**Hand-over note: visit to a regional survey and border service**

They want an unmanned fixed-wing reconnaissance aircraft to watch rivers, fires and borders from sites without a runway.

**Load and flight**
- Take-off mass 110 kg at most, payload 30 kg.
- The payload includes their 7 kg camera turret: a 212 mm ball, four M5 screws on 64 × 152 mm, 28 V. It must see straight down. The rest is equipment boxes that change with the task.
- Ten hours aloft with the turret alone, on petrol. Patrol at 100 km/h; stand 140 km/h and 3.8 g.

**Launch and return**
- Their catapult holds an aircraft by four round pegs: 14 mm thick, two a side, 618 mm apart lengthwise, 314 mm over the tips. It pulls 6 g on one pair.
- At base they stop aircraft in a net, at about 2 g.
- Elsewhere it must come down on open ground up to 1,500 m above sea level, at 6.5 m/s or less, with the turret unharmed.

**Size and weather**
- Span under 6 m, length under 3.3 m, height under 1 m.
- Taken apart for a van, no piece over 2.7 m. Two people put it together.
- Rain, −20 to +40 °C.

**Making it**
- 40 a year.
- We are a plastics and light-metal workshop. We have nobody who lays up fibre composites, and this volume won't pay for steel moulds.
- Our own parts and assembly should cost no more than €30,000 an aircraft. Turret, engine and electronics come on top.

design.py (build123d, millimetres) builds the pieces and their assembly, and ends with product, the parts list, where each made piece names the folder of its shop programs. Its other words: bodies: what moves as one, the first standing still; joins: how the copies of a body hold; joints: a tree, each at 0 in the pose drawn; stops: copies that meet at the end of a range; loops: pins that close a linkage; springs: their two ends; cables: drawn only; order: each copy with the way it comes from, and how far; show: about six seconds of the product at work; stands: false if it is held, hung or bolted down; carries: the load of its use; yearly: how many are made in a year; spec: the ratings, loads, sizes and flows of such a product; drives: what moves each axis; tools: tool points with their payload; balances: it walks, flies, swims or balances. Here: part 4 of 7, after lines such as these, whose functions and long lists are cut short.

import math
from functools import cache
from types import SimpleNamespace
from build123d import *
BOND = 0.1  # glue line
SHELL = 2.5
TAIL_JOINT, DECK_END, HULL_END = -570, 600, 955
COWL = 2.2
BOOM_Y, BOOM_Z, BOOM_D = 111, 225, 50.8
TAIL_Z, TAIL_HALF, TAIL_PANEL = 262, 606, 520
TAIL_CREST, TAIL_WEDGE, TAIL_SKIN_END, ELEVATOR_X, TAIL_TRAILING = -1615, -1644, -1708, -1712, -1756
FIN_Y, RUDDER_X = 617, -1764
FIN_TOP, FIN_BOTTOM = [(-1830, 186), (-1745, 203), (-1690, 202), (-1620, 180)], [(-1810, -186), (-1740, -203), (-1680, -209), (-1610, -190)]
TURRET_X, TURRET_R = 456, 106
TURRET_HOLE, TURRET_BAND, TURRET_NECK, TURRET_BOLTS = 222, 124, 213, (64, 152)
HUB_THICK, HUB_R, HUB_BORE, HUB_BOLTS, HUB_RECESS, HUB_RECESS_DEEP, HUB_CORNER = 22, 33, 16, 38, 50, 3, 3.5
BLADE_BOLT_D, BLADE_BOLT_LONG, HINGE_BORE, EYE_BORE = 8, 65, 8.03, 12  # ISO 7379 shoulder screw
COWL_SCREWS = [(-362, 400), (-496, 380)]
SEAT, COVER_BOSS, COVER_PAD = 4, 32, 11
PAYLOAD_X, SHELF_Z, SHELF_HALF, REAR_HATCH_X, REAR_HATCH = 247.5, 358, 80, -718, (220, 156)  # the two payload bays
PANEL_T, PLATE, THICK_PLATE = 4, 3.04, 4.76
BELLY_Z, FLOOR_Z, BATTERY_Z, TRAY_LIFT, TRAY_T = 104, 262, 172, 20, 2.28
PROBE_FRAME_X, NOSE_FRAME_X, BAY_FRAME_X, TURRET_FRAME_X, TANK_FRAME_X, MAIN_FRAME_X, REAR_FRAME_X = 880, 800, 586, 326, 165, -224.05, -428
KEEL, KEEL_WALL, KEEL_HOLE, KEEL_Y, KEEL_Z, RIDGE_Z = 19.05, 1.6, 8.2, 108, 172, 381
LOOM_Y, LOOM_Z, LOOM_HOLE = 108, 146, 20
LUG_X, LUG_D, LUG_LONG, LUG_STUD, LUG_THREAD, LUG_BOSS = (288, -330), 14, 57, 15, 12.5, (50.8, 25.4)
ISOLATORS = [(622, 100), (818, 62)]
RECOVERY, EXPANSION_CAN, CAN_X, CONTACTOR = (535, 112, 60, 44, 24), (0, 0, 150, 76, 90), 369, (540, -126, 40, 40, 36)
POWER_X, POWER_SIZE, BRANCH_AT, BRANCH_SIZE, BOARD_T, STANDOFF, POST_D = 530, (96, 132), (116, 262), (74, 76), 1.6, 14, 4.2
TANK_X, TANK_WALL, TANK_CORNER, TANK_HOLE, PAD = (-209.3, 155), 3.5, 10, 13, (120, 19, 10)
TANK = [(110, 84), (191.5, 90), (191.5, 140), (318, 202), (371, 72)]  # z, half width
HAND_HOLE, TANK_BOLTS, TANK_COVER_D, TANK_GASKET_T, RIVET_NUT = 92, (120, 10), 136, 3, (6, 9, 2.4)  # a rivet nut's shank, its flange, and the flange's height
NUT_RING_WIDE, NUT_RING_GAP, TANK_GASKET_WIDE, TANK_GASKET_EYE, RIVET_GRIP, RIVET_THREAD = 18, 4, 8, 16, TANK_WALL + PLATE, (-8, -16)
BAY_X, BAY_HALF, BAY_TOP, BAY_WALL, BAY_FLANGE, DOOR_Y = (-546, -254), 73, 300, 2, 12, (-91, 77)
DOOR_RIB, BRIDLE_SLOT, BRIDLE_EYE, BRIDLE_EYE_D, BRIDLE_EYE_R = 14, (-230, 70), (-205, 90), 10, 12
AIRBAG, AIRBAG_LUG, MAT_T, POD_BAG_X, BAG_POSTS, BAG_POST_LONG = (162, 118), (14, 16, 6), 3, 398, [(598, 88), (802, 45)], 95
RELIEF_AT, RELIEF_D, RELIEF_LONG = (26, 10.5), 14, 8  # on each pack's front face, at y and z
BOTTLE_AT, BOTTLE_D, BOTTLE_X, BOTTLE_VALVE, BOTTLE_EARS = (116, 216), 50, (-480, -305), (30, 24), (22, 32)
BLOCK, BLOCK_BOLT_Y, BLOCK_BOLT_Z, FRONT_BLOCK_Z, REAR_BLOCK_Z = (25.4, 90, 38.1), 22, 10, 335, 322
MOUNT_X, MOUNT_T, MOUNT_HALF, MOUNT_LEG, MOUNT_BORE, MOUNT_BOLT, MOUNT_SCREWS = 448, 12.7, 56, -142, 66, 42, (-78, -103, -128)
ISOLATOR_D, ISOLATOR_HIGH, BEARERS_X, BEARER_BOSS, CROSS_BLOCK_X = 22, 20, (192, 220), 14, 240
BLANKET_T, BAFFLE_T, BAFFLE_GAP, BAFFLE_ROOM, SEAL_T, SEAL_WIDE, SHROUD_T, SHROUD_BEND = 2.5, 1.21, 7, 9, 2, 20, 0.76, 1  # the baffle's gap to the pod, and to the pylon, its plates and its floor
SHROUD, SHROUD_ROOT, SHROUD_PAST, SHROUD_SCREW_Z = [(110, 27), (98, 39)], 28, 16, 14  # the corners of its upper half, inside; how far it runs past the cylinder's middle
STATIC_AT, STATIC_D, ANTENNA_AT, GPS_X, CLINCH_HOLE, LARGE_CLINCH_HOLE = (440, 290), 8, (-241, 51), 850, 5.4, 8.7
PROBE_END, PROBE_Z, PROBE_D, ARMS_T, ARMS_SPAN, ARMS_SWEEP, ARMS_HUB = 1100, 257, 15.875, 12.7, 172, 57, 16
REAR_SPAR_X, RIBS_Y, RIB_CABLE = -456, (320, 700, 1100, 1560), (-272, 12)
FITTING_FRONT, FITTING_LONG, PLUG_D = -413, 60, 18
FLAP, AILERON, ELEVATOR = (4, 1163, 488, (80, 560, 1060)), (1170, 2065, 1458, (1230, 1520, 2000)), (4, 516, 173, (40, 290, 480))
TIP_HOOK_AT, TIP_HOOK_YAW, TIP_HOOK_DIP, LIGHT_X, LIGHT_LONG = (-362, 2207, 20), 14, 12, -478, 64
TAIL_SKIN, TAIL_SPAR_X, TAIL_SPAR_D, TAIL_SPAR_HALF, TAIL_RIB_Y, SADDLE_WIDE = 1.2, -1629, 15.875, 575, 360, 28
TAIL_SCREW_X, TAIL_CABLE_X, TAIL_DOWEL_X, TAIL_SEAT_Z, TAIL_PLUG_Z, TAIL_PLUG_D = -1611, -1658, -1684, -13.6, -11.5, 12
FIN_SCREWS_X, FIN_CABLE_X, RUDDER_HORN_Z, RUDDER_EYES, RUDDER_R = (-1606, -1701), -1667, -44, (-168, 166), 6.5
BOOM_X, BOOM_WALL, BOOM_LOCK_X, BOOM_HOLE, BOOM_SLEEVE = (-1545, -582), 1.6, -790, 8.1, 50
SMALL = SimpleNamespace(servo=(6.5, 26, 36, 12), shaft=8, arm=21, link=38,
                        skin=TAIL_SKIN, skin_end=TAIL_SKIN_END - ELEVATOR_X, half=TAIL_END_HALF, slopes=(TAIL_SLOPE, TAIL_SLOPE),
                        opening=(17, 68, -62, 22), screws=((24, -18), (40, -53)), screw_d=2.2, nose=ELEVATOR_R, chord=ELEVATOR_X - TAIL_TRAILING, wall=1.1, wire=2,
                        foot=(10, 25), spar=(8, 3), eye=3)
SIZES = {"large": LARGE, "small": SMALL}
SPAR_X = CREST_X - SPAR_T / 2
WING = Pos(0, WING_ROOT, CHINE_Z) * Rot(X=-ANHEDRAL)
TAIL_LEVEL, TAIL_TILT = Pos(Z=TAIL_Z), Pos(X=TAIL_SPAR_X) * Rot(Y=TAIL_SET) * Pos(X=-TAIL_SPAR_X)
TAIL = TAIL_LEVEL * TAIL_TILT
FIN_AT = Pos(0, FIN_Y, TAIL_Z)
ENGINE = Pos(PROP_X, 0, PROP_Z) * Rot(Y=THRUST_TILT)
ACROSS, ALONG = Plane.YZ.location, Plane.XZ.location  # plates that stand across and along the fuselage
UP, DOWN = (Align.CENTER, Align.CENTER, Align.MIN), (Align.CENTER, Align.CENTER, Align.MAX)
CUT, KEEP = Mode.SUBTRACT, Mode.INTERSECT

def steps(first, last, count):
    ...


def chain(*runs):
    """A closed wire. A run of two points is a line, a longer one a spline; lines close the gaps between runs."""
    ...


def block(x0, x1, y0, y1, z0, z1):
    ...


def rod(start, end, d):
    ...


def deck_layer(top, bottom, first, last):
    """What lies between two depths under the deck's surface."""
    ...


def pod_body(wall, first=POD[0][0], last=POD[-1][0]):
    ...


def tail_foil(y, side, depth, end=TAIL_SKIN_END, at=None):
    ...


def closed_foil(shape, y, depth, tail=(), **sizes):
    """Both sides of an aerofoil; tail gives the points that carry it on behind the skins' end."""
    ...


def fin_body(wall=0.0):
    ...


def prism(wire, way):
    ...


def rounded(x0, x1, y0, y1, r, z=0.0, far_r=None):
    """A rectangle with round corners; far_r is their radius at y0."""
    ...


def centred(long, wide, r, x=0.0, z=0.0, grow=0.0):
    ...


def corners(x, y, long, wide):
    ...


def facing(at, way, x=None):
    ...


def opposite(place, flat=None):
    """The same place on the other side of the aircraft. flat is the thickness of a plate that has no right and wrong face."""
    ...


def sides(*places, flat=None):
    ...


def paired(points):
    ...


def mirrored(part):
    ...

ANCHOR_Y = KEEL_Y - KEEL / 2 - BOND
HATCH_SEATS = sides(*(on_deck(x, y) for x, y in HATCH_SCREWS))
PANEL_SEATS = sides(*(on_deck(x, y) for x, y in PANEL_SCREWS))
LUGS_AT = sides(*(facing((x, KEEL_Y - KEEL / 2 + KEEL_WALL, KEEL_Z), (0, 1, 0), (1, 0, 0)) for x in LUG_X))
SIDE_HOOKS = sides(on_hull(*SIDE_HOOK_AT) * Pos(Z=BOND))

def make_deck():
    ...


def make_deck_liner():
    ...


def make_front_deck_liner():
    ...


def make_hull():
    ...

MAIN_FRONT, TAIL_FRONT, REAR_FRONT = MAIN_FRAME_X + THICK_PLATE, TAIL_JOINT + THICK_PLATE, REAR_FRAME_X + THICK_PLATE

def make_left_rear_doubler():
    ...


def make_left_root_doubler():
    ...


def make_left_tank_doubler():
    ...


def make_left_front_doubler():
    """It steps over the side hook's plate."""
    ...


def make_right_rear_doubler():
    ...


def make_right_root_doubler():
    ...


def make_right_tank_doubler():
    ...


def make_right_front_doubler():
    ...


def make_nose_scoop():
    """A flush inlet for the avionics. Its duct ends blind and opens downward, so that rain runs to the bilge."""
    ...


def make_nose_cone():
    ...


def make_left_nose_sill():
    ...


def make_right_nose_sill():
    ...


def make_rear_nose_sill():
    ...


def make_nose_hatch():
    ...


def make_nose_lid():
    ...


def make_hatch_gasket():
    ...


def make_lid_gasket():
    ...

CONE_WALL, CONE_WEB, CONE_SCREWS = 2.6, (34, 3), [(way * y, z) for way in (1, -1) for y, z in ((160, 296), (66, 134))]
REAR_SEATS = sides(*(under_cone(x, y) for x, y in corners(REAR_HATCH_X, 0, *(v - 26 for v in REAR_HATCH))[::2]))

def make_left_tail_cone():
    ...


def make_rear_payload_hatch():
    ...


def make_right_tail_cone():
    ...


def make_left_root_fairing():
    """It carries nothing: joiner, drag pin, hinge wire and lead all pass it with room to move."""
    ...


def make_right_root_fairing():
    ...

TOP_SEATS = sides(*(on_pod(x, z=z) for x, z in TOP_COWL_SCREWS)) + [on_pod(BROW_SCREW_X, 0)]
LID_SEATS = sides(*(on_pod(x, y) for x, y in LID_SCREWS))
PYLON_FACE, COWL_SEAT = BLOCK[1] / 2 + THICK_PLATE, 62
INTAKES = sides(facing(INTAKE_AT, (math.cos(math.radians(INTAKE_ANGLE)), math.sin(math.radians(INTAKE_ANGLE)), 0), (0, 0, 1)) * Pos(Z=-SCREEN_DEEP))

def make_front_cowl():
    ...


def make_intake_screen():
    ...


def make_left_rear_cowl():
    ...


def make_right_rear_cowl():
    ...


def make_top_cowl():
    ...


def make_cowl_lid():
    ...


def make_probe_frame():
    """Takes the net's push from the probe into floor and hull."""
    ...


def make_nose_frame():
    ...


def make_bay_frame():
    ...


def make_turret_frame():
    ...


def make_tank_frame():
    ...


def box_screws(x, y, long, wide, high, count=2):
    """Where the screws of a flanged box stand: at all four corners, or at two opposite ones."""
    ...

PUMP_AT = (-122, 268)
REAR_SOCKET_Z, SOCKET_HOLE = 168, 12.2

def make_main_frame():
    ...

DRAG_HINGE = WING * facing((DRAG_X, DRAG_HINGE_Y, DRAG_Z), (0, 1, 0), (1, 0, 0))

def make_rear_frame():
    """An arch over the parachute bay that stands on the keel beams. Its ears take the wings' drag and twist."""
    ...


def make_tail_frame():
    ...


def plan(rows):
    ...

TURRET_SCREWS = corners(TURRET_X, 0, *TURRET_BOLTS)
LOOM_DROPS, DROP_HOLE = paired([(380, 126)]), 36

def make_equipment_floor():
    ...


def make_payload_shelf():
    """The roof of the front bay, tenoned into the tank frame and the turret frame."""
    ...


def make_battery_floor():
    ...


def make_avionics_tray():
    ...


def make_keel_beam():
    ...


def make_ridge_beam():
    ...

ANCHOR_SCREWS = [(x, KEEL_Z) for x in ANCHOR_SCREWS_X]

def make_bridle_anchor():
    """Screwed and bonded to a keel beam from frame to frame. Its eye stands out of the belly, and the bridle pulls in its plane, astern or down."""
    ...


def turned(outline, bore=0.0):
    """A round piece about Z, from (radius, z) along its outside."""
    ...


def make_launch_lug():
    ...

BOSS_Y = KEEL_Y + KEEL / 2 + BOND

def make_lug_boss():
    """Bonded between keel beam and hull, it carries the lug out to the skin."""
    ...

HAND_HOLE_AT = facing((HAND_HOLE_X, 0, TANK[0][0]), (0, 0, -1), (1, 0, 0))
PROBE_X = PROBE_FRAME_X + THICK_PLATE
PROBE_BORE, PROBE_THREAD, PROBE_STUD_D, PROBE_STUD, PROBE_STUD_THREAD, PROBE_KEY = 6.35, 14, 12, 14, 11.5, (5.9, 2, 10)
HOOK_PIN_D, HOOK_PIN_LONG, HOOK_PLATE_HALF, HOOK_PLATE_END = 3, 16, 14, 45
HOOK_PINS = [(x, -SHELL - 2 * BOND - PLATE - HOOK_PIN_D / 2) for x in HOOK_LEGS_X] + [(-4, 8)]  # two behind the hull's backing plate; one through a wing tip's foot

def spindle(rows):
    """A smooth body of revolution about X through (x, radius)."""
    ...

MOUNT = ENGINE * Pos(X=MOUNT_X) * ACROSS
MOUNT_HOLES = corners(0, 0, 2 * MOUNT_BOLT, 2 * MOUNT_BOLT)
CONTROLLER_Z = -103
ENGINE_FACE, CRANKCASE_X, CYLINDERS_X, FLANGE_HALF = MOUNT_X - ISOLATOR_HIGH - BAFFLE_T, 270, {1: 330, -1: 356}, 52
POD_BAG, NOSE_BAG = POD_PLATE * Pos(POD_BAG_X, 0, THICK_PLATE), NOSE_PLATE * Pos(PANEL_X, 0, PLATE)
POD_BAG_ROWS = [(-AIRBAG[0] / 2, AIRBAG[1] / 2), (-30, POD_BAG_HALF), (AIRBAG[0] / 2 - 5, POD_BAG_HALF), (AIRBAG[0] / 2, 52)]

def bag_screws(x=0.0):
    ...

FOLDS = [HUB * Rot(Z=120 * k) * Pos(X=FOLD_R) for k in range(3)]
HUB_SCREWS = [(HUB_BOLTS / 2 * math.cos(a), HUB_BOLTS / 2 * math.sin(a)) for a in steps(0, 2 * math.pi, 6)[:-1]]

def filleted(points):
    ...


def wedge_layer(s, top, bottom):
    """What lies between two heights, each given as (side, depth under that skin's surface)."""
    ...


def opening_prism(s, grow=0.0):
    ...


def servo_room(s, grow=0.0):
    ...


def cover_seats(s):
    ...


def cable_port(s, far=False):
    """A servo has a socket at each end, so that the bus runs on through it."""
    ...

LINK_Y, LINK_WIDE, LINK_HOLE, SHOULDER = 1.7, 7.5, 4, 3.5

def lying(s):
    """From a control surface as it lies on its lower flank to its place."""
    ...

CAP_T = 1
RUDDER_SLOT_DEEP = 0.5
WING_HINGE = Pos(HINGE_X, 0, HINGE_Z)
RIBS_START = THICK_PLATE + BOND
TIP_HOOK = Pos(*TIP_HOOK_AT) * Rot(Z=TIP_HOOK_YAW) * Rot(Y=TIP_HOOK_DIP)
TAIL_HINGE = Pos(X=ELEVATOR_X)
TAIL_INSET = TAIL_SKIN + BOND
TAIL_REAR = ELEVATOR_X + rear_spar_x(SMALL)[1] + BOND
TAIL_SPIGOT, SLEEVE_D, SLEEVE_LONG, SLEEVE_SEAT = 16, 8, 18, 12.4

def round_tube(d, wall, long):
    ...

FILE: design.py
@cache
def make_boom_head():
    """Bonded into the tail tube; the tailplane sits on it, and has its setting from it."""
    z, x = BOOM_Z - TAIL_Z, BOOM_X[0]
    rows = [(x, z, 26), (x - 14, z, 26.5), (x - 36, z + 2, 26), (x - 72, z + 6, 24), (x - 112, z + 14, 19), (x - 142, z + 22, 13), (x - 158, z + 28, 6)]
    with BuildPart() as head:
        add(Solid.make_loft([Wire.make_circle(r, Plane((a, 0, b), x_dir=(0, 0, -1), z_dir=(1, 0, 0))) for a, b, r in rows]))
        add(rod((x - 1, 0, z), (x + 80, 0, z), BOOM_D - 2 * BOOM_WALL - 0.3))
        chamfer(head.edges().sort_by(Axis.X)[-1], 1)
        add(TAIL_TILT * prism(closed_foil(tail_foil, -40, -0.3, end=TAIL_SKIN_END - 10, at=BOOM_Y), (0, 80, 0)), mode=CUT)
        add([rod((x + 81, 0, z), (x - 30, 0, z), 39), rod((x - 20, 0, z - 4), (TAIL_CABLE_X + 12, 0, z + 2), 15),
             rod((TAIL_CABLE_X + 20, 0, z + 2), (TAIL_CABLE_X - 6, 0, z + 12), 14)], mode=CUT)
        add([TAIL_TILT * rod((a, 0, 0), (a, 0, b), d) for a, b, d in ((TAIL_SCREW_X, TAIL_SEAT_Z, 20), (TAIL_SCREW_X, TAIL_SEAT_Z - 12, 7), (TAIL_DOWEL_X, -19, 6.1),
                                                                           (TAIL_CABLE_X, -26, TAIL_PLUG_D + 0.2))], mode=CUT)
    return head.part


def tail_tip_section(y, depth=0.0):
    return closed_foil(tail_foil, y, depth, [(TAIL_TRAILING, y, 0.8), (TAIL_TRAILING, y, -0.8)] * (not depth))


@cache
def make_left_tail_tip():
    with BuildPart() as tip:
        add(Solid.make_loft([tail_tip_section(y) for y in steps(TAIL_PANEL + BOND, TAIL_HALF, 3)]))
        add(prism(closed_foil(tail_foil, TAIL_PANEL - TAIL_SPIGOT, TAIL_INSET, end=TAIL_REAR, at=TAIL_PANEL + 2), (0, TAIL_SPIGOT + 1, 0)))
        add(rod((TAIL_SPAR_X, 480, 0), (TAIL_SPAR_X, TAIL_SPAR_HALF + 0.5, 0), TAIL_SPAR_D + 0.3), mode=CUT)
        add(prism(rounded(-1692, -1643, -5.5, 5.5, 5), (0, 0, -150)).moved(Pos(Y=480) * ALONG), mode=CUT)
        add([rod((x, TAIL_HALF - 16, 0), (x, TAIL_HALF + 1, 0), 5) for x in FIN_SCREWS_X], mode=CUT)
        add(rod((ELEVATOR_X, TAIL_PANEL, 0), (ELEVATOR_X, TAIL_HALF + 1, 0), SMALL.wire + 1), mode=CUT)
    return tip.part


def make_right_tail_tip():
    return mirrored(make_left_tail_tip())


RUDDER_LINK = Plane((RUDDER_X, 0, RUDDER_HORN_Z), x_dir=(1, 0, 0), z_dir=(0, -1, 0)).location
FIN_SEAT, RUDDER_PIN, EYE_HIGH = 4, 40, 10
RUDDER_PINS_Z = [z - RUDDER_PIN / 2 for z in RUDDER_EYES]


@cache
def fin_blank():
    outline = chain([(x, -30, z) for x, z in FIN_TOP], [(-1500, -30, 150)], [(-1500, -30, -150)], [(x, -30, z) for x, z in FIN_BOTTOM[::-1]], [(-1850, -30, -180)])
    return fin_body() & prism(outline, (0, 60, 0))


def rudder_room(grow):
    return rod((RUDDER_X, 0, -250), (RUDDER_X, 0, 250), 2 * (RUDDER_R + grow)).fuse(block(-1900, RUDDER_X + 6 * grow, -30, 30, -250, 250))


@cache
def make_left_fin():
    root, s = TAIL_HALF - FIN_Y, SMALL
    with BuildPart() as fin:
        add(fin_blank())
        add(rudder_room(0.6), mode=CUT)
        add(fin_body(1.6) & block(RUDDER_X + 12, -1500, -30, 30, -200, 200), mode=CUT)
        add((TAIL_TILT * prism(closed_foil(tail_foil, root, 0, [(RUDDER_X + 12, root, 1.4), (RUDDER_X + 12, root, -1.4)], at=TAIL_HALF), (0, 9, 0))).cut(fin_body(1.0)))
        add([TAIL_TILT * rod((x, root, 0), (x, 30, 0), 13) & fin_body(0.8).fuse(block(-1800, -1500, root, 0, -20, 20)) for x in FIN_SCREWS_X])
        add(RUDDER_LINK * (opening_prism(s, 4) & wedge_layer(s, (1, s.skin + BOND), (1, 8))))
        add(RUDDER_LINK * (opening_prism(s, 3) & wedge_layer(s, (1, 2), (-1, 0))) & fin_body(0.8))
        add(RUDDER_LINK * (opening_prism(s, 4.5) & wedge_layer(s, (1, -10), (1, s.skin + BOND))), mode=CUT)
        port = cable_port(s)
        add([RUDDER_LINK * room for room in (servo_room(s, 0.15), block(s.link - 14, s.link + 14, -7, 11, -5.6, 20),
                                             block(port.X - 3.5, port.X + 3.5, port.Y - 1, s.opening[3] + 6, -3.5, 3.5),
                                             *(seat * rod((0, 0, 0), (0, 0, -3.7 * s.screw_d), 0.78 * s.screw_d) for seat in cover_seats(s)))], mode=CUT)
        for z in RUDDER_EYES:
            add([rod((RUDDER_X, 0, z - EYE_HIGH / 2), (RUDDER_X, 0, z + EYE_HIGH / 2), 5.4),
                 block(RUDDER_X, RUDDER_X + 9, -2.4, 2.4, z - EYE_HIGH / 2, z + EYE_HIGH / 2)])
        add(rod((RUDDER_X, 0, -250), (RUDDER_X, 0, 250), 2.25), mode=CUT)
        add([TAIL_TILT * rod((x, a, 0), (x, b, 0), d) for x in FIN_SCREWS_X for a, b, d in ((-20, 20, 4.5), (FIN_SEAT, 20, 8.2))], mode=CUT)
        add([TAIL_TILT * rod((FIN_CABLE_X, -20, 0), (FIN_CABLE_X, 0, 0), 10), rod((-1690, 0, -170), (-1690, 0, -230), 5)],
            mode=CUT)  # for the lead, and a drain
    return fin.part


def make_right_fin():
    return mirrored(make_left_fin())


@cache
def make_left_rudder():
    s = SMALL
    with BuildPart() as rudder:
        add(fin_blank())
        add(rudder_room(0), mode=KEEP)
        add([block(RUDDER_X - 3.4, RUDDER_X + 20, -20, 20, z - EYE_HIGH / 2 - 0.3, z + EYE_HIGH / 2 + 0.3) for z in RUDDER_EYES], mode=CUT)
        add([rod((RUDDER_X, 0, z - math.copysign(RUDDER_PIN / 2, z)), (RUDDER_X, 0, math.copysign(250, z)), 2.1) for z in RUDDER_EYES], mode=CUT)
        add(RUDDER_LINK * lying(s) * block(-s.foot[1] - 0.1, -s.foot[0] + 0.1, -PLATE / 2 - 0.1, PLATE / 2 + 0.1, RUDDER_SLOT_DEEP - 2.1, 20), mode=CUT)
    return rudder.part


def make_right_rudder():
    return mirrored(make_left_rudder())


BOOM_LONG, BOOM_LOCK_Z = BOOM_X[1] - BOOM_X[0], BOOM_LOCK_X - BOOM_X[0]


@cache
def make_tail_tube():
    with BuildPart() as tube:
        add(round_tube(BOOM_D, BOOM_WALL, BOOM_LONG))
        add(rod((0, -BOOM_D, BOOM_LOCK_Z), (0, BOOM_D, BOOM_LOCK_Z), BOOM_HOLE), mode=CUT)
    return tube.part


@cache
def make_tube_bung():
    """Bonded into the tube's front end, it holds the tail's plug."""
    d = BOOM_D - 2 * BOOM_WALL - 3 * BOND
    return round_tube(d, (d - PLUG_D - 0.2) / 2, THICK_PLATE)


# ======== Circuit boards, bare

def board(size):
    with BuildPart() as card:
        with BuildSketch():
            Rectangle(*size)
            with Locations(corners(0, 0, size[0] - 10, size[1] - 10)):
                Circle(1.6, mode=CUT)
        extrude(amount=BOARD_T)
    return card.part


def make_power_board():
    return board(POWER_SIZE)


def make_branch_board():
    return board(BRANCH_SIZE)


# ======== Standard parts

WASHER = 1.6  # ISO 7089, M6 and M8
HEADS = {"ISO4762": {3: (5.5, 3, 2.5), 4: (7, 4, 3), 5: (8.5, 5, 4), 6: (10, 6, 5), 8: (13, 8, 6)},
         "ISO7380": {3: (5.7, 1.65, 2), 4: (7.6, 2.2, 2.5), 5: (9.5, 2.75, 3), 6: (10.5, 3.3, 4), 8: (14, 4.4, 5)},
         "TAPPING": {2.2: (4.2, 1.8, 1.3), 2.9: (5.5, 2.4, 1.8)}}


@cache
def make_screw(standard, d, long):
    across, high, key = HEADS[standard][d]
    crown = {"ISO4762": [(across / 2, 0.9 * high), (0.45 * across, high)],
             "ISO7380": [(across / 2, 0.15 * high), (0.45 * across, 0.4 * high), (0.36 * across, 0.75 * high), (0.25 * across, high)],
             "TAPPING": [(across / 2, 0.55 * high), (0.33 * across, high)]}[standard]
    point = [(0.1 * d, -long), (d / 2, 0.8 * d - long)] if standard == "TAPPING" else [(0.39 * d, -long), (d / 2, 0.11 * d - long)]
    with BuildPart() as screw:
        add(turned(point + [(d / 2, 0), (across / 2, 0)] + crown))
        with BuildSketch(Plane.XY.offset(high)):
            RegularPolygon(key / 2, 6, major_radius=False)
        extrude(amount=-0.55 * high, mode=CUT)
    return screw.part


@cache
def make_nut(d, flats, high, collar=0.0):
    with BuildPart() as nut:
        with BuildSketch():
            RegularPolygon(flats / 2, 6, major_radius=False)
        extrude(amount=high)
        if collar:
            Cylinder(0.46 * flats, high + collar, align=UP)
        Hole(d / 2)
    return nut.part


@cache
def make_sleeve(outside, bore, low, high):
    """Inserts, stand-offs and dowels."""
    return turned([(outside / 2, low), (outside / 2, high)], bore)


@cache
def make_clinch_nut(d=4, hole=CLINCH_HOLE, across=7.9, high=2):
    return turned([(hole / 2, -0.9), (hole / 2, 0), (across / 2, 0), (across / 2, high)], d)


@cache
def make_blade_bolt():
    """Its nut seats on the shoulder, so that the fork is not pinched and no thread lies in a bore."""
    r, end = BLADE_BOLT_D / 2 - 0.015, -BLADE_BOLT_LONG
    with BuildPart() as screw:
        add(turned([(2.4, end - 11), (3, end - 10.4), (3, end), (r, end), (r, 0), (6.5, 0), (6.5, 5), (6, 5.5)]))
        with BuildSketch(Plane.XY.offset(5.5)):
            RegularPolygon(2, 6, major_radius=False)
        extrude(amount=-3.3, mode=CUT)
    return screw.part


@cache
def make_airbag_post():
    with BuildPart() as post:
        with BuildSketch():
            RegularPolygon(4, 6, major_radius=False)
        extrude(amount=BAG_POST_LONG)
        Cylinder(2, 6, align=DOWN)
        with Locations((0, 0, BAG_POST_LONG)):
            Hole(2, 10)
    return post.part


@cache
def make_shoulder_screw():
    with BuildPart() as screw:
        add(turned([(1.5, -3), (1.5, 0), (LINK_HOLE / 2 - 0.02, 0), (LINK_HOLE / 2 - 0.02, SHOULDER), (3.25, SHOULDER), (3.25, SHOULDER + 2.8)]))
        with BuildSketch(Plane.XY.offset(SHOULDER + 2.8)):
            RegularPolygon(1, 6, major_radius=False)
        extrude(amount=-1.8, mode=CUT)
    return screw.part


@cache
def make_isolator(d, high, thread, stud):
    """A rubber bobbin with a stud below and a tapped hole above."""
    with BuildPart() as bobbin:
        add(turned([(thread / 2, -stud), (thread / 2, 0), (d / 2, 0), (d / 2, 2), (d / 2 - 1.5, high / 2), (d / 2, high - 2), (d / 2, high)]))
        with Locations((0, 0, high)):
            Hole(thread / 2, high / 2)
    return bobbin.part



@cache
def make_servo_case(size):
    s = SIZES[size]
    rear, front, long, thick = s.servo
    with BuildPart() as case:
        add(block(-rear, front, -6, -6 - long, -thick / 2, thick / 2))
        fillet(case.edges().filter_by(Axis.Y), thick / 8)
        add(rod((0, 0, 0), (0, -16, 0), s.shaft), mode=CUT)
    return case.part


@cache
def make_servo_arm(size):
    s = SIZES[size]
    with BuildPart() as arm:
        with BuildSketch(Plane.XZ):
            Circle(s.shaft / 2 + 0.6)
            with Locations((0, s.arm / 2)):
                SlotCenterToCenter(s.arm, LINK_WIDE, rotation=90)
            with Locations((0, s.arm)):
                Circle(1.5, mode=CUT)
        extrude(amount=PLATE / 2, both=True)
        add(rod((0, 0, 0), (0, -15.9, 0), s.shaft - 0.06))
    return arm.part


PLUG_HIGH = 8


def plug_of(size):
    """The top of a box's plug, in the box's own frame."""
    return Vector(-size[2] / 2 + 16, 0, size[4] + PLUG_HIGH)


def jack_of(size, way):
    """The top of one of its smaller jacks or hose barbs."""
    return Vector(size[2] / 2 - 12, way * size[3] / 4, size[4] + PLUG_HIGH)


def socket_of(size, way, end=1):
    """The end of one of three sockets in its front face, or its rear one, with z pointing out of it."""
    return facing((end * (size[2] / 2 + PLUG_HIGH), way * 0.28 * size[3], 0.55 * size[4]), (end, 0, 0))


@cache
def make_box(size, count=2, jacks=(), sockets=(), end=1):
    """A sealed case with a flange at each end."""
    _, _, long, wide, high = size
    with BuildPart() as case:
        Box(long, wide, high, align=UP)
        fillet(case.edges().filter_by(Axis.Z), 4)
        chamfer(case.edges().group_by(Axis.Z)[-1], 1.5)
        Box(long + 20, wide - 2, 2.5, align=UP)
        with Locations(box_screws(0, 0, long, wide, high, count)):
            Hole(2.25)
        add([rod(top, top - (0, 0, PLUG_HIGH + 1), d) for top, d in [(plug_of(size), 18)] + [(jack_of(size, way), 9) for way in jacks]]
            + [socket_of(size, way, end) * rod((0, 0, 0), (0, 0, -PLUG_HIGH - 1), 9) for way in sockets])
    return case.part


TURRET = Pos(TURRET_X, 0, TURRET_R)
TURRET_TOP, YOKE_TOP = FLOOR_Z - TURRET_R, TURRET_NECK + 10 - TURRET_R
WINDOWS = {"day": (-27, 50), "infrared": (29, 44)}  # y and diameter; they look straight down
WINDOW_Z, VIDEO_SOCKET = -86, (0, 21, TURRET_TOP + 14)


@cache
def make_turret_base():
    with BuildPart() as base:
        add(turned([(92, YOKE_TOP + 0.5), (92, TURRET_TOP - 4), (88, TURRET_TOP), (13, TURRET_TOP), (13, TURRET_TOP + 14)]))
        add(rod(VIDEO_SOCKET, Vector(VIDEO_SOCKET) - (0, 0, 15), 12))
        with Locations((0, 0, YOKE_TOP)):
            Cylinder(40, 22, align=UP, mode=CUT)
        with Locations([(x - TURRET_X, y, TURRET_TOP) for x, y in TURRET_SCREWS]):
            Hole(2.5, 12)
    return base.part


@cache
def make_turret_yoke():
    with BuildPart() as yoke:
        Sphere(TURRET_R, rotation=(90, 0, 0))
        add(rod((0, 0, 0), (0, 0, YOKE_TOP), 2 * TURRET_R - 1))
        add(block(-120, 120, -TURRET_BAND / 2 - 0.5, TURRET_BAND / 2 + 0.5, -120, TURRET_NECK - TURRET_R + 2), mode=CUT)
        add(rod((0, 0, YOKE_TOP - 1), (0, 0, YOKE_TOP + 21.9), 79.94))
        add(rod((0, -TURRET_BAND / 2 - 16, 0), (0, TURRET_BAND / 2 + 16, 0), 44), mode=CUT)
    return yoke.part


@cache
def make_turret_ball():
    with BuildPart() as ball:
        Sphere(TURRET_R, rotation=(90, 0, 0))
        Box(240, TURRET_BAND, 240, mode=KEEP)
        add(rod((0, -TURRET_BAND / 2 - 15.9, 0), (0, TURRET_BAND / 2 + 15.9, 0), 43.94))
        add([rod((0, y, WINDOW_Z), (0, y, -120), d) for y, d in WINDOWS.values()], mode=CUT)
    return ball.part


def make_window(d):
    return turned([(d / 2 - 0.05, -3), (d / 2 - 0.05, 0)])


THROTTLE_X, THROTTLE_SCREW_Z = 490, 23
CRANKCASE_R, GENERATOR_X, SHAFT_HOUSING_D, PORT_Y, PORT_Z, SILENCER_Z = 46, (110, 175), 46, 59, -40, -82
BEARERS = [facing((x, way * (BLOCK[1] / 2 - ISOLATOR_HIGH), 0), (0, way, 0)) for way in (1, -1) for x in BEARERS_X]
TAIL_PIPE, PIPE_D, WRAP_T = [(206, 0, SILENCER_Z + 4), (164, 0, -66), (164, 48, -66)], 15, 4
EXHAUST, EXHAUST_HOLE, NIPPLE = facing(TAIL_PIPE[-1], (0, 1, 0)), 44, (16.66, 70, 10)  # the gas leaves sideways, 160 ahead of the propeller. G3/8: diameter, length, thread
SHROUD_BOSSES = [facing((0, SHROUD[0][0], way * SHROUD_SCREW_Z), (0, 1, 0)) for way in (1, -1)]


@cache
def make_engine():
    """The flat twin's crankcase, with the propeller shaft's housing, its bosses for the rear mounts, and a seat for each cylinder."""
    with BuildPart() as engine:
        add([rod((30, 0, 0), (280, 0, 0), SHAFT_HOUSING_D), rod((CRANKCASE_X, 0, 0), (ENGINE_FACE - 9, 0, 0), 2 * CRANKCASE_R - 2)])
        add(prism(centred(2 * FLANGE_HALF, 2 * FLANGE_HALF, 10), (0, 0, 10)).moved(Pos(X=ENGINE_FACE - 10) * ACROSS))
        add(block(BEARERS_X[0] - BEARER_BOSS, BEARERS_X[1] + BEARER_BOSS, BEARERS[0].position.Y, BEARERS[-1].position.Y, -BEARER_BOSS, BEARER_BOSS))
        with Locations(BEARERS):
            Hole(3, 10)
        add([rod((x, 0, 0), (x, way * CRANKCASE_R, 0), 60) for way, x in CYLINDERS_X.items()])
        add([rod((20, 0, 0), (100, 0, 0), 25), rod((ENGINE_FACE, 0, 0), (ENGINE_FACE - 30, 0, 0), 28)], mode=CUT)
        add([rod((ENGINE_FACE, y, z), (ENGINE_FACE - 10, y, z), 6)
             for y, z in MOUNT_HOLES] + [rod((ENGINE_FACE, 0, way * THROTTLE_SCREW_Z), (ENGINE_FACE - 12, 0, way * THROTTLE_SCREW_Z), 5) for way in (1, -1)], mode=CUT)
    return engine.part


@cache
def make_cylinder():
    """The left one, with its fins, its exhaust port, its spark plug's cap and two bosses for a shroud."""
    with BuildPart() as barrel:
        add([rod((0, CRANKCASE_R, 0), (0, 100, 0), 52), rod((0, 99, 0), (0, 108, 0), 56), rod((0, 95, 0), (-58, 86, 6), 17),
             rod((0, PORT_Y, 0), (0, PORT_Y, PORT_Z), 24)])
        add([rod((0, y, 0), (0, y + 2, 0), 76) for y in range(52, 100, 7)])
        with Locations(SHROUD_BOSSES):
            Cylinder(5, 3, align=DOWN)
            Hole(2.5, 10)
    return barrel.part


def make_mirrored_cylinder():
    return mirrored(make_cylinder())


def exhaust(grow=0.0):
    """Headers, can and tail pipe, so much larger all round."""
    path = Wire.make_polygon(TAIL_PIPE, close=False)
    path = path.fillet_2d(24, [v for v in path.vertices() if (Vector(v) - Vector(TAIL_PIPE[1])).length < 0.01])
    pipe = Solid.sweep(Face(Wire.make_circle(PIPE_D / 2 + grow, Plane(path @ 0, z_dir=path % 0))), path)
    headers = [part for way, x in CYLINDERS_X.items() for part in (rod((x, way * PORT_Y, PORT_Z), (x, way * PORT_Y, PORT_Z - 21 - grow), 24 + 2 * grow),
                                                                   rod((x, way * PORT_Y, PORT_Z - 11), (x, way * 12, SILENCER_Z), 17 + 2 * grow))]
    return rod((200 - grow, 0, SILENCER_Z), (400 + grow, 0, SILENCER_Z), 56 + 2 * grow).fuse(pipe, *headers)


@cache
def make_silencer():
    with BuildPart() as silencer:
        add(exhaust())
        add(EXHAUST * rod((0, 0, 0), (0, 0, -NIPPLE[2] - 4), 22))
        add(EXHAUST * rod((0, 0, 0), (0, 0, -NIPPLE[2] - 2), NIPPLE[0]), mode=CUT)
    return silencer.part


@cache
def make_tail_pipe():
    d, long, deep = NIPPLE
    return make_sleeve(d, PIPE_D - 3, -deep, long - deep)


@cache
def make_exhaust_wrap():
    with BuildPart() as wrap:
        add(exhaust(WRAP_T))
        add(exhaust(), mode=CUT)
        add([EXHAUST * block(-20, 20, -20, 20, 5, -NIPPLE[2] - 4), block(280, 420, -90, 90, PORT_Z - 2, 0)], mode=CUT)
    return wrap.part


@cache
def make_generator():
    return turned([(36, GENERATOR_X[0]), (40, GENERATOR_X[0] + 4), (40, GENERATOR_X[1] - 4), (36, GENERATOR_X[1])], SHAFT_HOUSING_D)


@cache
def make_propeller_shaft():
    """In the hub's frame: spigot, flange with six M5 holes, and the shaft."""
    face = HUB_THICK / 2
    with BuildPart() as shaft:
        add(turned([(HUB_BORE / 2 - 0.6, -4), (HUB_BORE / 2 - 0.02, -3.4), (HUB_BORE / 2 - 0.02, face), (28, face), (28, face + 13), (12.47, face + 13), (12.47, 99.9)]))
        with Locations([(x, y, face) for x, y in HUB_SCREWS]):
            Hole(2.5, 13)
    return shaft.part


@cache
def make_throttle_body():
    with BuildPart() as body:
        add([rod((ENGINE_FACE, 0, 0), (530, 0, 0), 34), block(THROTTLE_X - 21, THROTTLE_X + 21, 15, 52, -16, 16), rod((THROTTLE_X, -22, 0), (THROTTLE_X, 0, 0), 14)])
        add(prism(rounded(-17, 17, -28, 28, 12), (0, 0, 6)).moved(Pos(X=ENGINE_FACE) * ACROSS))
        add([rod((400, 0, 0), (540, 0, 0), 28), rod((THROTTLE_X, -20, 0), (THROTTLE_X, 30, 0),
                                                    6)] + [rod((400, 0, way * THROTTLE_SCREW_Z), (440, 0, way * THROTTLE_SCREW_Z), 5.5) for way in (1, -1)], mode=CUT)
    return body.part

@cache
def make_throttle_valve():
    with BuildPart() as valve:
        add([rod((0, -19.9, 0), (0, 29.9, 0), 5.95), rod((-0.5, 0, 0), (0.5, 0, 0), 27.6)])
    return valve.part


@cache
def make_air_filter():
    with BuildPart() as cone:
        add(turned([(20, 0), (20, 14), (33, 16), (30, 62), (27, 65)]))
        Cylinder(17, 50, align=UP, mode=CUT)
    return cone.part


@cache
def make_wing_plug():
    return turned([(6, -8), (6, 0), (PLUG_D / 2, 0), (PLUG_D / 2, THICK_PLATE), (11, THICK_PLATE), (11, THICK_PLATE + 2), (7, THICK_PLATE + 2), (7, 22)])


@cache
def make_wing_socket():
    """It hangs on a slack lead, and is screwed on before the wing is pushed home."""
    with BuildPart() as socket:
        add(turned([(4, -26), (6, -20), (6, -11), (7.5, -11), (7.5, 0)]))
        Hole(6, 8.5)
    return socket.part


@cache
def make_tube_socket():
    with BuildPart() as socket:
        Cylinder(PLUG_D / 2, 17, align=DOWN)
        Hole(6.1, 8)
    return socket.part


@cache
def make_tail_plug():
    return turned([(4, -5), (4, 0), (TAIL_PLUG_D / 2, 0), (TAIL_PLUG_D / 2, 6)])


@cache
def make_tail_socket():
    with BuildPart() as socket:
        Cylinder(TAIL_PLUG_D / 2, 9, align=DOWN)
        Hole(4.1, 5)
    return socket.part


@cache
def make_payload_socket():
    with BuildPart() as socket:
        add(turned([(6, -22), (6, 0), (10, 0), (10, 2), (8, 4)]))
        with Locations((0, 0, 4)):
            Hole(4.5, 10)
    return socket.part


@cache
def make_static_port():
    """Flush outside; its flange is bonded inside the hull."""
    return turned([(2, -16), (2, -SHELL - 2), (9, -SHELL - 2), (9, -SHELL - BOND), (STATIC_D / 2, -SHELL - BOND), (STATIC_D / 2, 0)], 1.5)


ELBOW_BARB = (0, 18, 7)


@cache
def make_pitot_elbow():
    with BuildPart() as elbow:
        add([rod((0, 0, -8), (0, 0, 0), 8), block(-6, 6, -6, 6, 0, 13), rod((0, 0, ELBOW_BARB[2]), ELBOW_BARB, 4.5)])
        add([rod((0, 0, -8), (0, 0, ELBOW_BARB[2] + 2), 4), rod((0, 0, ELBOW_BARB[2]), ELBOW_BARB, 2.5)], mode=CUT)
    return elbow.part


CLUNK_D, CLUNK_LONG = 12, 34


@cache
def make_fuel_pick_up():
    return turned([(3.5, 0), (3.5, 10), (CLUNK_D / 2, 10), (CLUNK_D / 2, CLUNK_LONG - 3), (CLUNK_D / 2 - 2, CLUNK_LONG)], 4)


@cache
def make_light():
    with BuildPart() as lens:
        add(Rot(X=180) * spindle([(-LIGHT_LONG / 2, 0), (-27, 6), (-8, 13), (12, 14), (27, 8), (LIGHT_LONG / 2, 0)]))
        add(block(-40, 40, -20, 20, BOND, 20), mode=KEEP)
    return lens.part


@cache
def make_safety_switch():
    with BuildPart() as switch:
        add(turned([(6, -26), (6, 0), (10, 0), (10, 2), (8, 4)]))
        with Locations((0, 0, 4)):
            Hole(2, 16)  # takes the safety pin
    return switch.part


@cache
def make_master_switch():
    with BuildPart() as switch:
        add(turned([(6, -26), (6, 0), (10, 0), (10, 3), (9, 4)]))
        add(block(-4, 4, -1, 1, 4, -8), mode=CUT)  # takes the key
    return switch.part


CONTACTOR_STUDS = [(way * (CONTACTOR[2] / 2 + PLUG_HIGH), 0, 13.5) for way in (1, -1)]


@cache
def make_starter_contactor():
    _, _, long, wide, high = CONTACTOR
    with BuildPart() as case:
        Box(long, wide, high, align=UP)
        fillet(case.edges().filter_by(Axis.Z), 8)
        Box(14, wide + 20, 2.5, align=UP)
        with Locations([(0, way * (wide / 2 + 5)) for way in (1, -1)]):
            Hole(2.25)
        add([rod(*CONTACTOR_STUDS, 12), rod((0, 0, high), (0, 0, high + PLUG_HIGH), 9)])
    return case.part


@cache
def make_link_antenna():
    return turned([(5, -12), (5, 0), (11, 0), (11, 3), (7, 10), (6, 42), (3, 46)])


@cache
def make_satellite_antenna():
    return turned([(22, -14), (24, -12), (24, -2), (20, 0)])


BUSH_BORE, BUSH_LIP, BARB_END, BARB_INSIDE = 7, 2, 18, 16


@cache
def make_tank_bush():
    r, wall = TANK_HOLE / 2, TANK_WALL
    return turned([(r, -wall - BUSH_LIP), (r + 1, -wall), (r, -wall), (r, 0), (r + 2.5, 0), (r + 2.5, BUSH_LIP)], BUSH_BORE)


@cache
def make_tank_fitting():
    """Its stem squeezes the bush's wall by a sixth, and its bead catches behind the bush."""
    stem, bead = BUSH_BORE / 2 + 0.5, -TANK_WALL - BUSH_LIP
    return turned([(3, -BARB_INSIDE), (3, bead - 3), (stem + 0.6, bead), (stem, bead), (stem, BUSH_LIP), (7, BUSH_LIP), (7, BUSH_LIP + 2), (3.5, BUSH_LIP + 2), (3.5, BARB_END)], 4)


COCK_END = 54


@cache
def make_fuel_cock():
    """It is pushed into its bush as the fittings are; its lever lies behind the right service hatch."""
    with BuildPart() as cock:
        add([make_tank_fitting(), turned([(5, BARB_END - 8), (5, 22), (8, 22), (8, 40), (3.5, 40), (3.5, COCK_END)], 4)])
        add([rod((0, -6, 31), (0, -16, 31), 8), block(-2, 2, -15, -22, 20, 46)])
    return cock.part


@cache
def make_rivet_nut():
    """Its end is closed; the bulge behind the nut ring rises when it is set, and the thread lies beyond it."""
    (shank, flange, high), (start, floor) = RIVET_NUT, RIVET_THREAD
    with BuildPart() as nut:
        add(turned([(shank / 2, floor - 2), (shank / 2, -RIVET_GRIP - 1.5), (shank / 2 + 1, -RIVET_GRIP - 1), (shank / 2 + 1, -RIVET_GRIP), (shank / 2, -RIVET_GRIP), (shank / 2, 0),
                    (flange / 2, 0), (flange / 2, high)]))
        with Locations((0, 0, high)):
            CounterBoreHole(2, 2.2, high - start, high - floor)
    return nut.part


@cache
def make_drain_valve():
    """Its poppet lies sunk in its head, and is pushed up with a pin to drain the tank."""
    return turned([(6, -14), (6, 0), (10, 0), (10, 1), (9, 1.5)])


@cache
def make_grommet(hole, wall):
    return turned([(hole / 2 + 0.8, -1.8), (hole / 2 + 0.8, 0), (hole / 2, 0), (hole / 2, wall), (hole / 2 + 2.5, wall), (hole / 2 + 2.5, wall + 1.8)], hole - 3)


@cache
def make_bulkhead_valve():
    return turned([(3.5, -26), (3.5, -14), (6, -14), (6, 0), (10, 0), (10, 2), (8, 4)], 4)


@cache
def make_parachute():
    with BuildPart() as pack:
        add(block(BAY_X[0] + BAY_WALL + 0.5, BAY_X[1] - BAY_WALL - 0.5, -BAY_HALF + 0.5, BAY_HALF - 1, BELLY_Z + DOOR_RIB, BAY_TOP - BAY_WALL - 0.5))
        fillet(pack.edges(), 12)
    return pack.part


def airbag(floor, outline, lift, room):
    """A pack that fills the room under its lid, on a tray with a lug at each end and a relief valve in front."""
    long, wide, high = AIRBAG_LUG
    with BuildPart() as pack:
        add(floor * Pos(Z=lift) * prism(outline, (0, 0, 45)) & room)
        add([floor * block(x - long / 2 + 0.2, x + long / 2 - 0.2, -wide / 2, wide / 2, 0, high) for x, _ in bag_screws()])
        add(floor * block(-AIRBAG[0] / 2 - 1, AIRBAG[0] / 2 + 1, -wide / 2, wide / 2, lift, high))
        add(floor * rod((AIRBAG[0] / 2 - 1, *RELIEF_AT), (AIRBAG[0] / 2 + RELIEF_LONG, *RELIEF_AT), RELIEF_D))
        add([floor * rod((x, y, 0), (x, y, high), 4.5) for x, y in bag_screws()], mode=CUT)
    return pack.part


@cache
def make_nose_airbag():
    return airbag(NOSE_BAG, centred(*AIRBAG, 8), 0, deck_layer(SHELL + 0.5, 45, 550, 830))


@cache
def make_pod_airbag():
    return airbag(POD_BAG, filleted([(*corner, 6) for corner in plan(POD_BAG_ROWS)]).outer_wire(), MAT_T, pod_body(COWL + 0.5))


BOTTLE = Pos(0, *BOTTLE_AT)
BOTTLE_PORTS = [(BOTTLE_X[1] + x, 0, BOTTLE_VALVE[1] / 2 + 6) for x in (6, 15, 24)]  # the lead, the nose's hose, the pod's hose


@cache
def make_gas_bottle():
    """Its collar is screwed to the rear frame; its valve is filled through the left service hatch."""
    (base, neck), r, (long, wide), (ear_y, ear_z) = BOTTLE_X, BOTTLE_D / 2, BOTTLE_VALVE, BOTTLE_EARS
    with BuildPart() as bottle:
        add(ACROSS * turned([(r - 6, base), (r, base + 6), (r, neck - 16), (r - 6, neck - 6), (10, neck)]))
        add([block(neck, neck + long, -wide / 2, wide / 2, -wide / 2, wide / 2), rod((neck + long / 2, 0, 0), (neck + long / 2, wide / 2 + 8, 0), 10),
             *(rod(port, (port[0], 0, 0), 7) for port in BOTTLE_PORTS)])
        with BuildSketch(Plane.YZ.offset(REAR_FRONT)):
            Circle(r + 5)
            with Locations((0, ear_z - 8)):
                RectangleRounded(2 * ear_y + 12, 28, 5)
            with Locations([(way * ear_y, ear_z) for way in (1, -1)]):
                Circle(2.25, mode=CUT)
        extrude(amount=2.5)
    return bottle.part


# ======== Where the pieces stand. Lists hold the left side's copies first

def at(places, part):
    return [place * part for place in places]


def upright(points, z):
    return [Pos(x, y, z) for x, y in points]


def lengthwise(points, x, way):
    """Screws that lie along the fuselage at (y, z), their heads on the face x and toward way."""
    return [facing((x, y, z), (way, 0, 0)) for y, z in points]


def crosswise(points, y):
    """Screws at (x, z) in both sides, their heads outward on the faces at y."""
    return sides(*(facing((x, y, z), (0, 1, 0)) for x, z in points))


def linkage(name, size, place, hand, span):
    return SimpleNamespace(name=name, size=size, s=SIZES[size], place=place, hand=hand, span=span)


LEFT_LINKAGES = [linkage("flap", "large", WING * WING_HINGE * Pos(Y=FLAP[2]), 1, (-30, 10)),
                 linkage("aileron", "large", WING * WING_HINGE * Pos(Y=AILERON[2]), 1, (-20, 20)),
                 linkage("elevator", "small", TAIL * TAIL_HINGE * Pos(Y=ELEVATOR[2]), -1, (-25, 25)), linkage("rudder", "small", FIN_AT * RUDDER_LINK, 1, (-25, 25))]
LINKAGES = [linkage(f"{side} {k.name}", k.size, place, hand, k.span) for side in ("left", "right") for k in LEFT_LINKAGES
            for place, hand in [(k.place, k.hand) if side == "left" else (opposite(k.place), -k.hand)]]
WING_LINKAGES, TAIL_LINKAGES = ([k for k in LINKAGES if k.size == size] for size in SIZES)
NAMED = {k.name: k for k in LINKAGES}


def places_of(*names):
    return [NAMED[name].place for name in names]


def cases(linkages):
    return [k.place * Pos(X=k.s.link) * Rot(X=90 - 90 * k.hand) for k in linkages]


def arms(linkages):
    return [k.place * Pos(X=k.s.link) * Rot(Z=90 - 90 * k.hand) for k in linkages]


def links(linkages):
    return [k.place * Pos(0, k.hand * (LINK_Y + PLATE / 2) + PLATE / 2, k.s.arm) * ALONG for k in linkages]


def horns(*names):
    return [place * Pos(Y=PLATE / 2) * ALONG for place in places_of(*names)]


def pivots(x):
    return [k.place * facing((x(k.s), k.hand * PLATE / 2, k.s.arm), (0, k.hand, 0)) for k in LINKAGES]


def servo_screws(linkages):
    return [k.place * (seat if k.hand > 0 else opposite(seat)) for k in linkages for seat in cover_seats(k.s)]


def caps(hinge, *layouts):
    return sides(*(hinge * Pos(Y=y) * ALONG for first, last, *_ in layouts for y in (first - BOND, last + BOND + CAP_T)), flat=CAP_T)


def wing_ribs(y, thick=PANEL_T):
    return sides(WING * Pos(Y=y + thick) * ALONG, flat=thick)


def boxed(size, z):
    return Pos(size[0], size[1], z)


SPAR, TAIL_RIBS = WING * Pos(X=SPAR_X) * ACROSS, sides(TAIL * Pos(Y=TAIL_RIB_Y + PANEL_T) * ALONG, flat=PANEL_T)
SADDLES = sides(TAIL * Pos(Y=BOOM_Y))
FAST_SEATS, SHEAR_SEATS = HATCH_SEATS + TOP_SEATS + REAR_SEATS, PANEL_SEATS + LID_SEATS
COVER_SEATS = FAST_SEATS + SHEAR_SEATS
TANK_COVER = HAND_HOLE_AT * Pos(Z=RIVET_NUT[2])
ANCHORS = sides(Pos(Y=ANCHOR_Y) * ALONG, flat=THICK_PLATE)
DRAG_PINS, DRAG_FITTINGS = sides(DRAG_HINGE), sides(WING * Pos(Y=RIBS_START + FITTING_LONG) * ALONG, flat=FITTING_LONG)
CYLINDERS = {way: ENGINE * Pos(X=x) for way, x in CYLINDERS_X.items()}
SHROUD_SCREWS = [CYLINDERS[way] * facing((0, way * (SHROUD[0][0] + SHROUD_T), boss.position.Z), (0, way, 0)) for way in (1, -1) for boss in SHROUD_BOSSES]
BEHIND_HULL = Pos(Z=-SHELL - BOND - THICK_PLATE)
BATTERY_TOP, FLOOR_TOP, TRAY_TOP = BATTERY_Z + 0.1 + THICK_PLATE, FLOOR_Z + PLATE, FLOOR_Z + PLATE + TRAY_LIFT + TRAY_T
POWER_BOARD = Pos(POWER_X, 0, FLOOR_Z + STANDOFF)
BRANCH_BOARD = facing((MAIN_FRONT - STANDOFF, *BRANCH_AT), (-1, 0, 0), (0, -1, 0))
PUMP_PLACE = facing((MAIN_FRAME_X, *PUMP_AT), (-1, 0, 0), (0, 0, 1))
CONTROLLER_PLACE = MOUNT * facing((0, CONTROLLER_Z, MOUNT_T), (0, 0, 1), (0, 1, 0))
PLUGS = sides(WING * facing((RIB_CABLE[0], 0, RIB_CABLE[1]), (0, 1, 0)))
BOOM_LOCKS = [facing((BOOM_LOCK_X, way * BOOM_Y, BOOM_Z - 34), (0, 0, -1)) for way in (1, -1)]
FIN_SCREWS = sides(*(FIN_AT * TAIL_TILT * facing((x, FIN_SEAT, 0), (0, 1, 0)) for x in FIN_SCREWS_X))
ANTENNA = facing((*ANTENNA_AT, BELLY_Z - SHELL), (0, 0, -1))
ON_FORK = lambda y, way=1: [fold * facing((0, y, 0), (0, way, 0)) for fold in FOLDS]
CAN_PLACE, RECOVERY_PLACE, CONTACTOR_PLACE = Pos(CAN_X, 0, FLOOR_TOP) * Rot(Z=90), boxed(RECOVERY, FLOOR_TOP), boxed(CONTACTOR, FLOOR_TOP)
PAYLOAD_SOCKETS = [facing((PAYLOAD_X, 0, SHELF_Z), (0, 0, -1), (1, 0, 0)), facing((TAIL_JOINT, 0, REAR_SOCKET_Z), (-1, 0, 0), (0, 0, 1))]
TUBE_PLUGS = lengthwise([(way * BOOM_Y, BOOM_Z) for way in (1, -1)], BOOM_X[1], -1)
TAIL_PLUGS = [p * Pos(TAIL_CABLE_X, 0, TAIL_PLUG_Z) for p in SADDLES]
ELBOW = facing((PROBE_X - PROBE_STUD, 0, PROBE_Z), (-1, 0, 0), (0, -1, 0))
CLUNK = facing((10, -30, TANK[0][0] + TANK_WALL + CLUNK_D / 2), (1, 0, 0))
TIP_HOOKS = sides(WING * TIP_HOOK)
HOOK_PIN_PLACES = (sides(*(SIDE_HOOKS[0] * facing((x, HOOK_PIN_LONG / 2, z), (0, -1, 0)) for x, z in HOOK_PINS[:2]))
                   + sides(TIP_HOOKS[0] * facing((HOOK_PINS[2][0], -HOOK_PIN_LONG / 2, HOOK_PINS[2][1]), (0, 1, 0))))

if __name__ == "__main__":
    assembly = Compound(children=[
        Location() * make_hull(),  # Hull-1
        Location() * make_deck(),  # Deck-1
        Location() * make_deck_liner(),  # Deck liner-1
        Location() * make_front_deck_liner(),  # Front deck liner-1
        Location() * make_left_rear_doubler(),  # Left rear doubler-1
        Location() * make_right_rear_doubler(),  # Right rear doubler-1
        Location() * make_left_root_doubler(),  # Left root doubler-1
        Location() * make_right_root_doubler(),  # Right root doubler-1
        Location() * make_left_tank_doubler(),  # Left tank doubler-1
        Location() * make_right_tank_doubler(),  # Right tank doubler-1
        Location() * make_left_front_doubler(),  # Left front doubler-1
        Location() * make_right_front_doubler(),  # Right front doubler-1
        Location() * make_nose_scoop(),  # Nose scoop-1
        Location() * make_nose_cone(),  # Nose cone-1
        Location() * make_left_nose_sill(),  # Left nose sill-1
        Location() * make_right_nose_sill(),  # Right nose sill-1
        Location() * make_rear_nose_sill(),  # Rear nose sill-1
        Location() * make_nose_hatch(),  # Nose hatch-1
        Location() * make_nose_lid(),  # Nose lid-1
        Location() * make_hatch_gasket(),  # Hatch gasket-1
        Location() * make_lid_gasket(),  # Lid gasket-1
        Location() * make_left_tail_cone(),  # Left tail cone-1
        Location() * make_right_tail_cone(),  # Right tail cone-1
        Location() * make_rear_payload_hatch(),  # Rear payload hatch-1
        WING * make_left_root_fairing(),  # Left root fairing-1
        opposite(WING) * make_right_root_fairing(),  # Right root fairing-1
        Location() * make_front_cowl(),  # Front cowl-1
        *at(INTAKES, make_intake_screen()),  # Intake screen
        Location() * make_left_rear_cowl(),  # Left rear cowl-1
        Location() * make_right_rear_cowl(),  # Right rear cowl-1
        Location() * make_top_cowl(),  # Top cowl-1
        Location() * make_cowl_lid(),  # Cowl lid-1
        *at([p * Pos(Z=-0.9) for p in FAST_SEATS], make_screw("ISO7380", 4, 10)),  # Cover screw
        *at([p * Pos(Z=-0.9) for p in SHEAR_SEATS], make_screw("ISO7380", 4, 10)),  # Lid screw
        *at([p * Pos(Z=-SEAT) for p in COVER_SEATS], make_sleeve(5, 4, -6, 0)),  # Cover insert
        *at(crosswise(COWL_SCREWS, COWL_SEAT), make_screw("ISO4762", 4, 20)),  # Cowl screw
        Pos(X=PROBE_FRAME_X) * ACROSS * make_probe_frame(),  # Probe frame-1
        Pos(X=NOSE_FRAME_X) * ACROSS * make_nose_frame(),  # Nose frame-1
        Pos(X=BAY_FRAME_X) * ACROSS * make_bay_frame(),  # Bay frame-1
        Pos(X=TURRET_FRAME_X) * ACROSS * make_turret_frame(),  # Turret frame-1
        Pos(X=TANK_FRAME_X) * ACROSS * make_tank_frame(),  # Tank frame-1
        Pos(X=MAIN_FRAME_X) * ACROSS * make_main_frame(),  # Main frame-1
        Pos(X=REAR_FRAME_X) * ACROSS * make_rear_frame(),  # Rear frame-1
        Pos(X=TAIL_JOINT) * ACROSS * make_tail_frame(),  # Tail frame-1
        *at(lengthwise(CONE_SCREWS, TAIL_FRONT, 1), make_screw("ISO4762", 6, 16)),  # Cone screw
        *at(lengthwise(CONE_SCREWS, TAIL_JOINT, 1), make_sleeve(7, 6, -10, 0)),  # Cone insert
        *at([Pos(0, KEEL_Y, KEEL_Z), Pos(0, -KEEL_Y, KEEL_Z) * Rot(X=180)], make_keel_beam()),  # Keel beam
        *at(ANCHORS, make_bridle_anchor()),  # Bridle anchor
        *at(crosswise(ANCHOR_SCREWS, KEEL_Y - KEEL / 2 + KEEL_WALL), make_screw("ISO4762", 5, 8)),  # Anchor screw
        Pos(Z=RIDGE_Z + KEEL / 2) * make_ridge_beam(),  # Ridge beam-1
        *at(LUGS_AT, make_launch_lug()),  # Launch lug
        *at([Pos(x, way * BOSS_Y, KEEL_Z) * Rot(Z=90 - 90 * way) for way in (1, -1) for x in LUG_X], make_lug_boss()),  # Lug boss
        *at([p * Pos(Z=-KEEL_WALL - WASHER) for p in LUGS_AT], make_sleeve(16, 8.4, 0, WASHER)),  # Lug washer
        *at([p * Pos(Z=-KEEL_WALL - WASHER) * Rot(X=180) for p in LUGS_AT], make_nut(8, 13, 6.8, 2.4)),  # Lug nut
        Pos(Z=FLOOR_Z) * make_equipment_floor(),  # Equipment floor-1
        Pos(Z=SHELF_Z) * make_payload_shelf(),  # Payload shelf-1
        *at(upright(LOOM_DROPS, FLOOR_Z), make_grommet(DROP_HOLE, PLATE)),  # Floor grommet
        *at(lengthwise([(way * LOOM_Y, LOOM_Z) for way in (1, -1)], MAIN_FRAME_X, 1), make_grommet(LOOM_HOLE, THICK_PLATE)),  # Frame grommet
        Pos(Z=BATTERY_TOP - THICK_PLATE) * make_battery_floor(),  # Battery floor-1
        Pos(Z=TRAY_TOP - TRAY_T) * make_avionics_tray(),  # Avionics tray-1
        *at(upright(paired(ISOLATORS), FLOOR_TOP), make_isolator(15, TRAY_LIFT, 4, 6)),  # Tray isolator
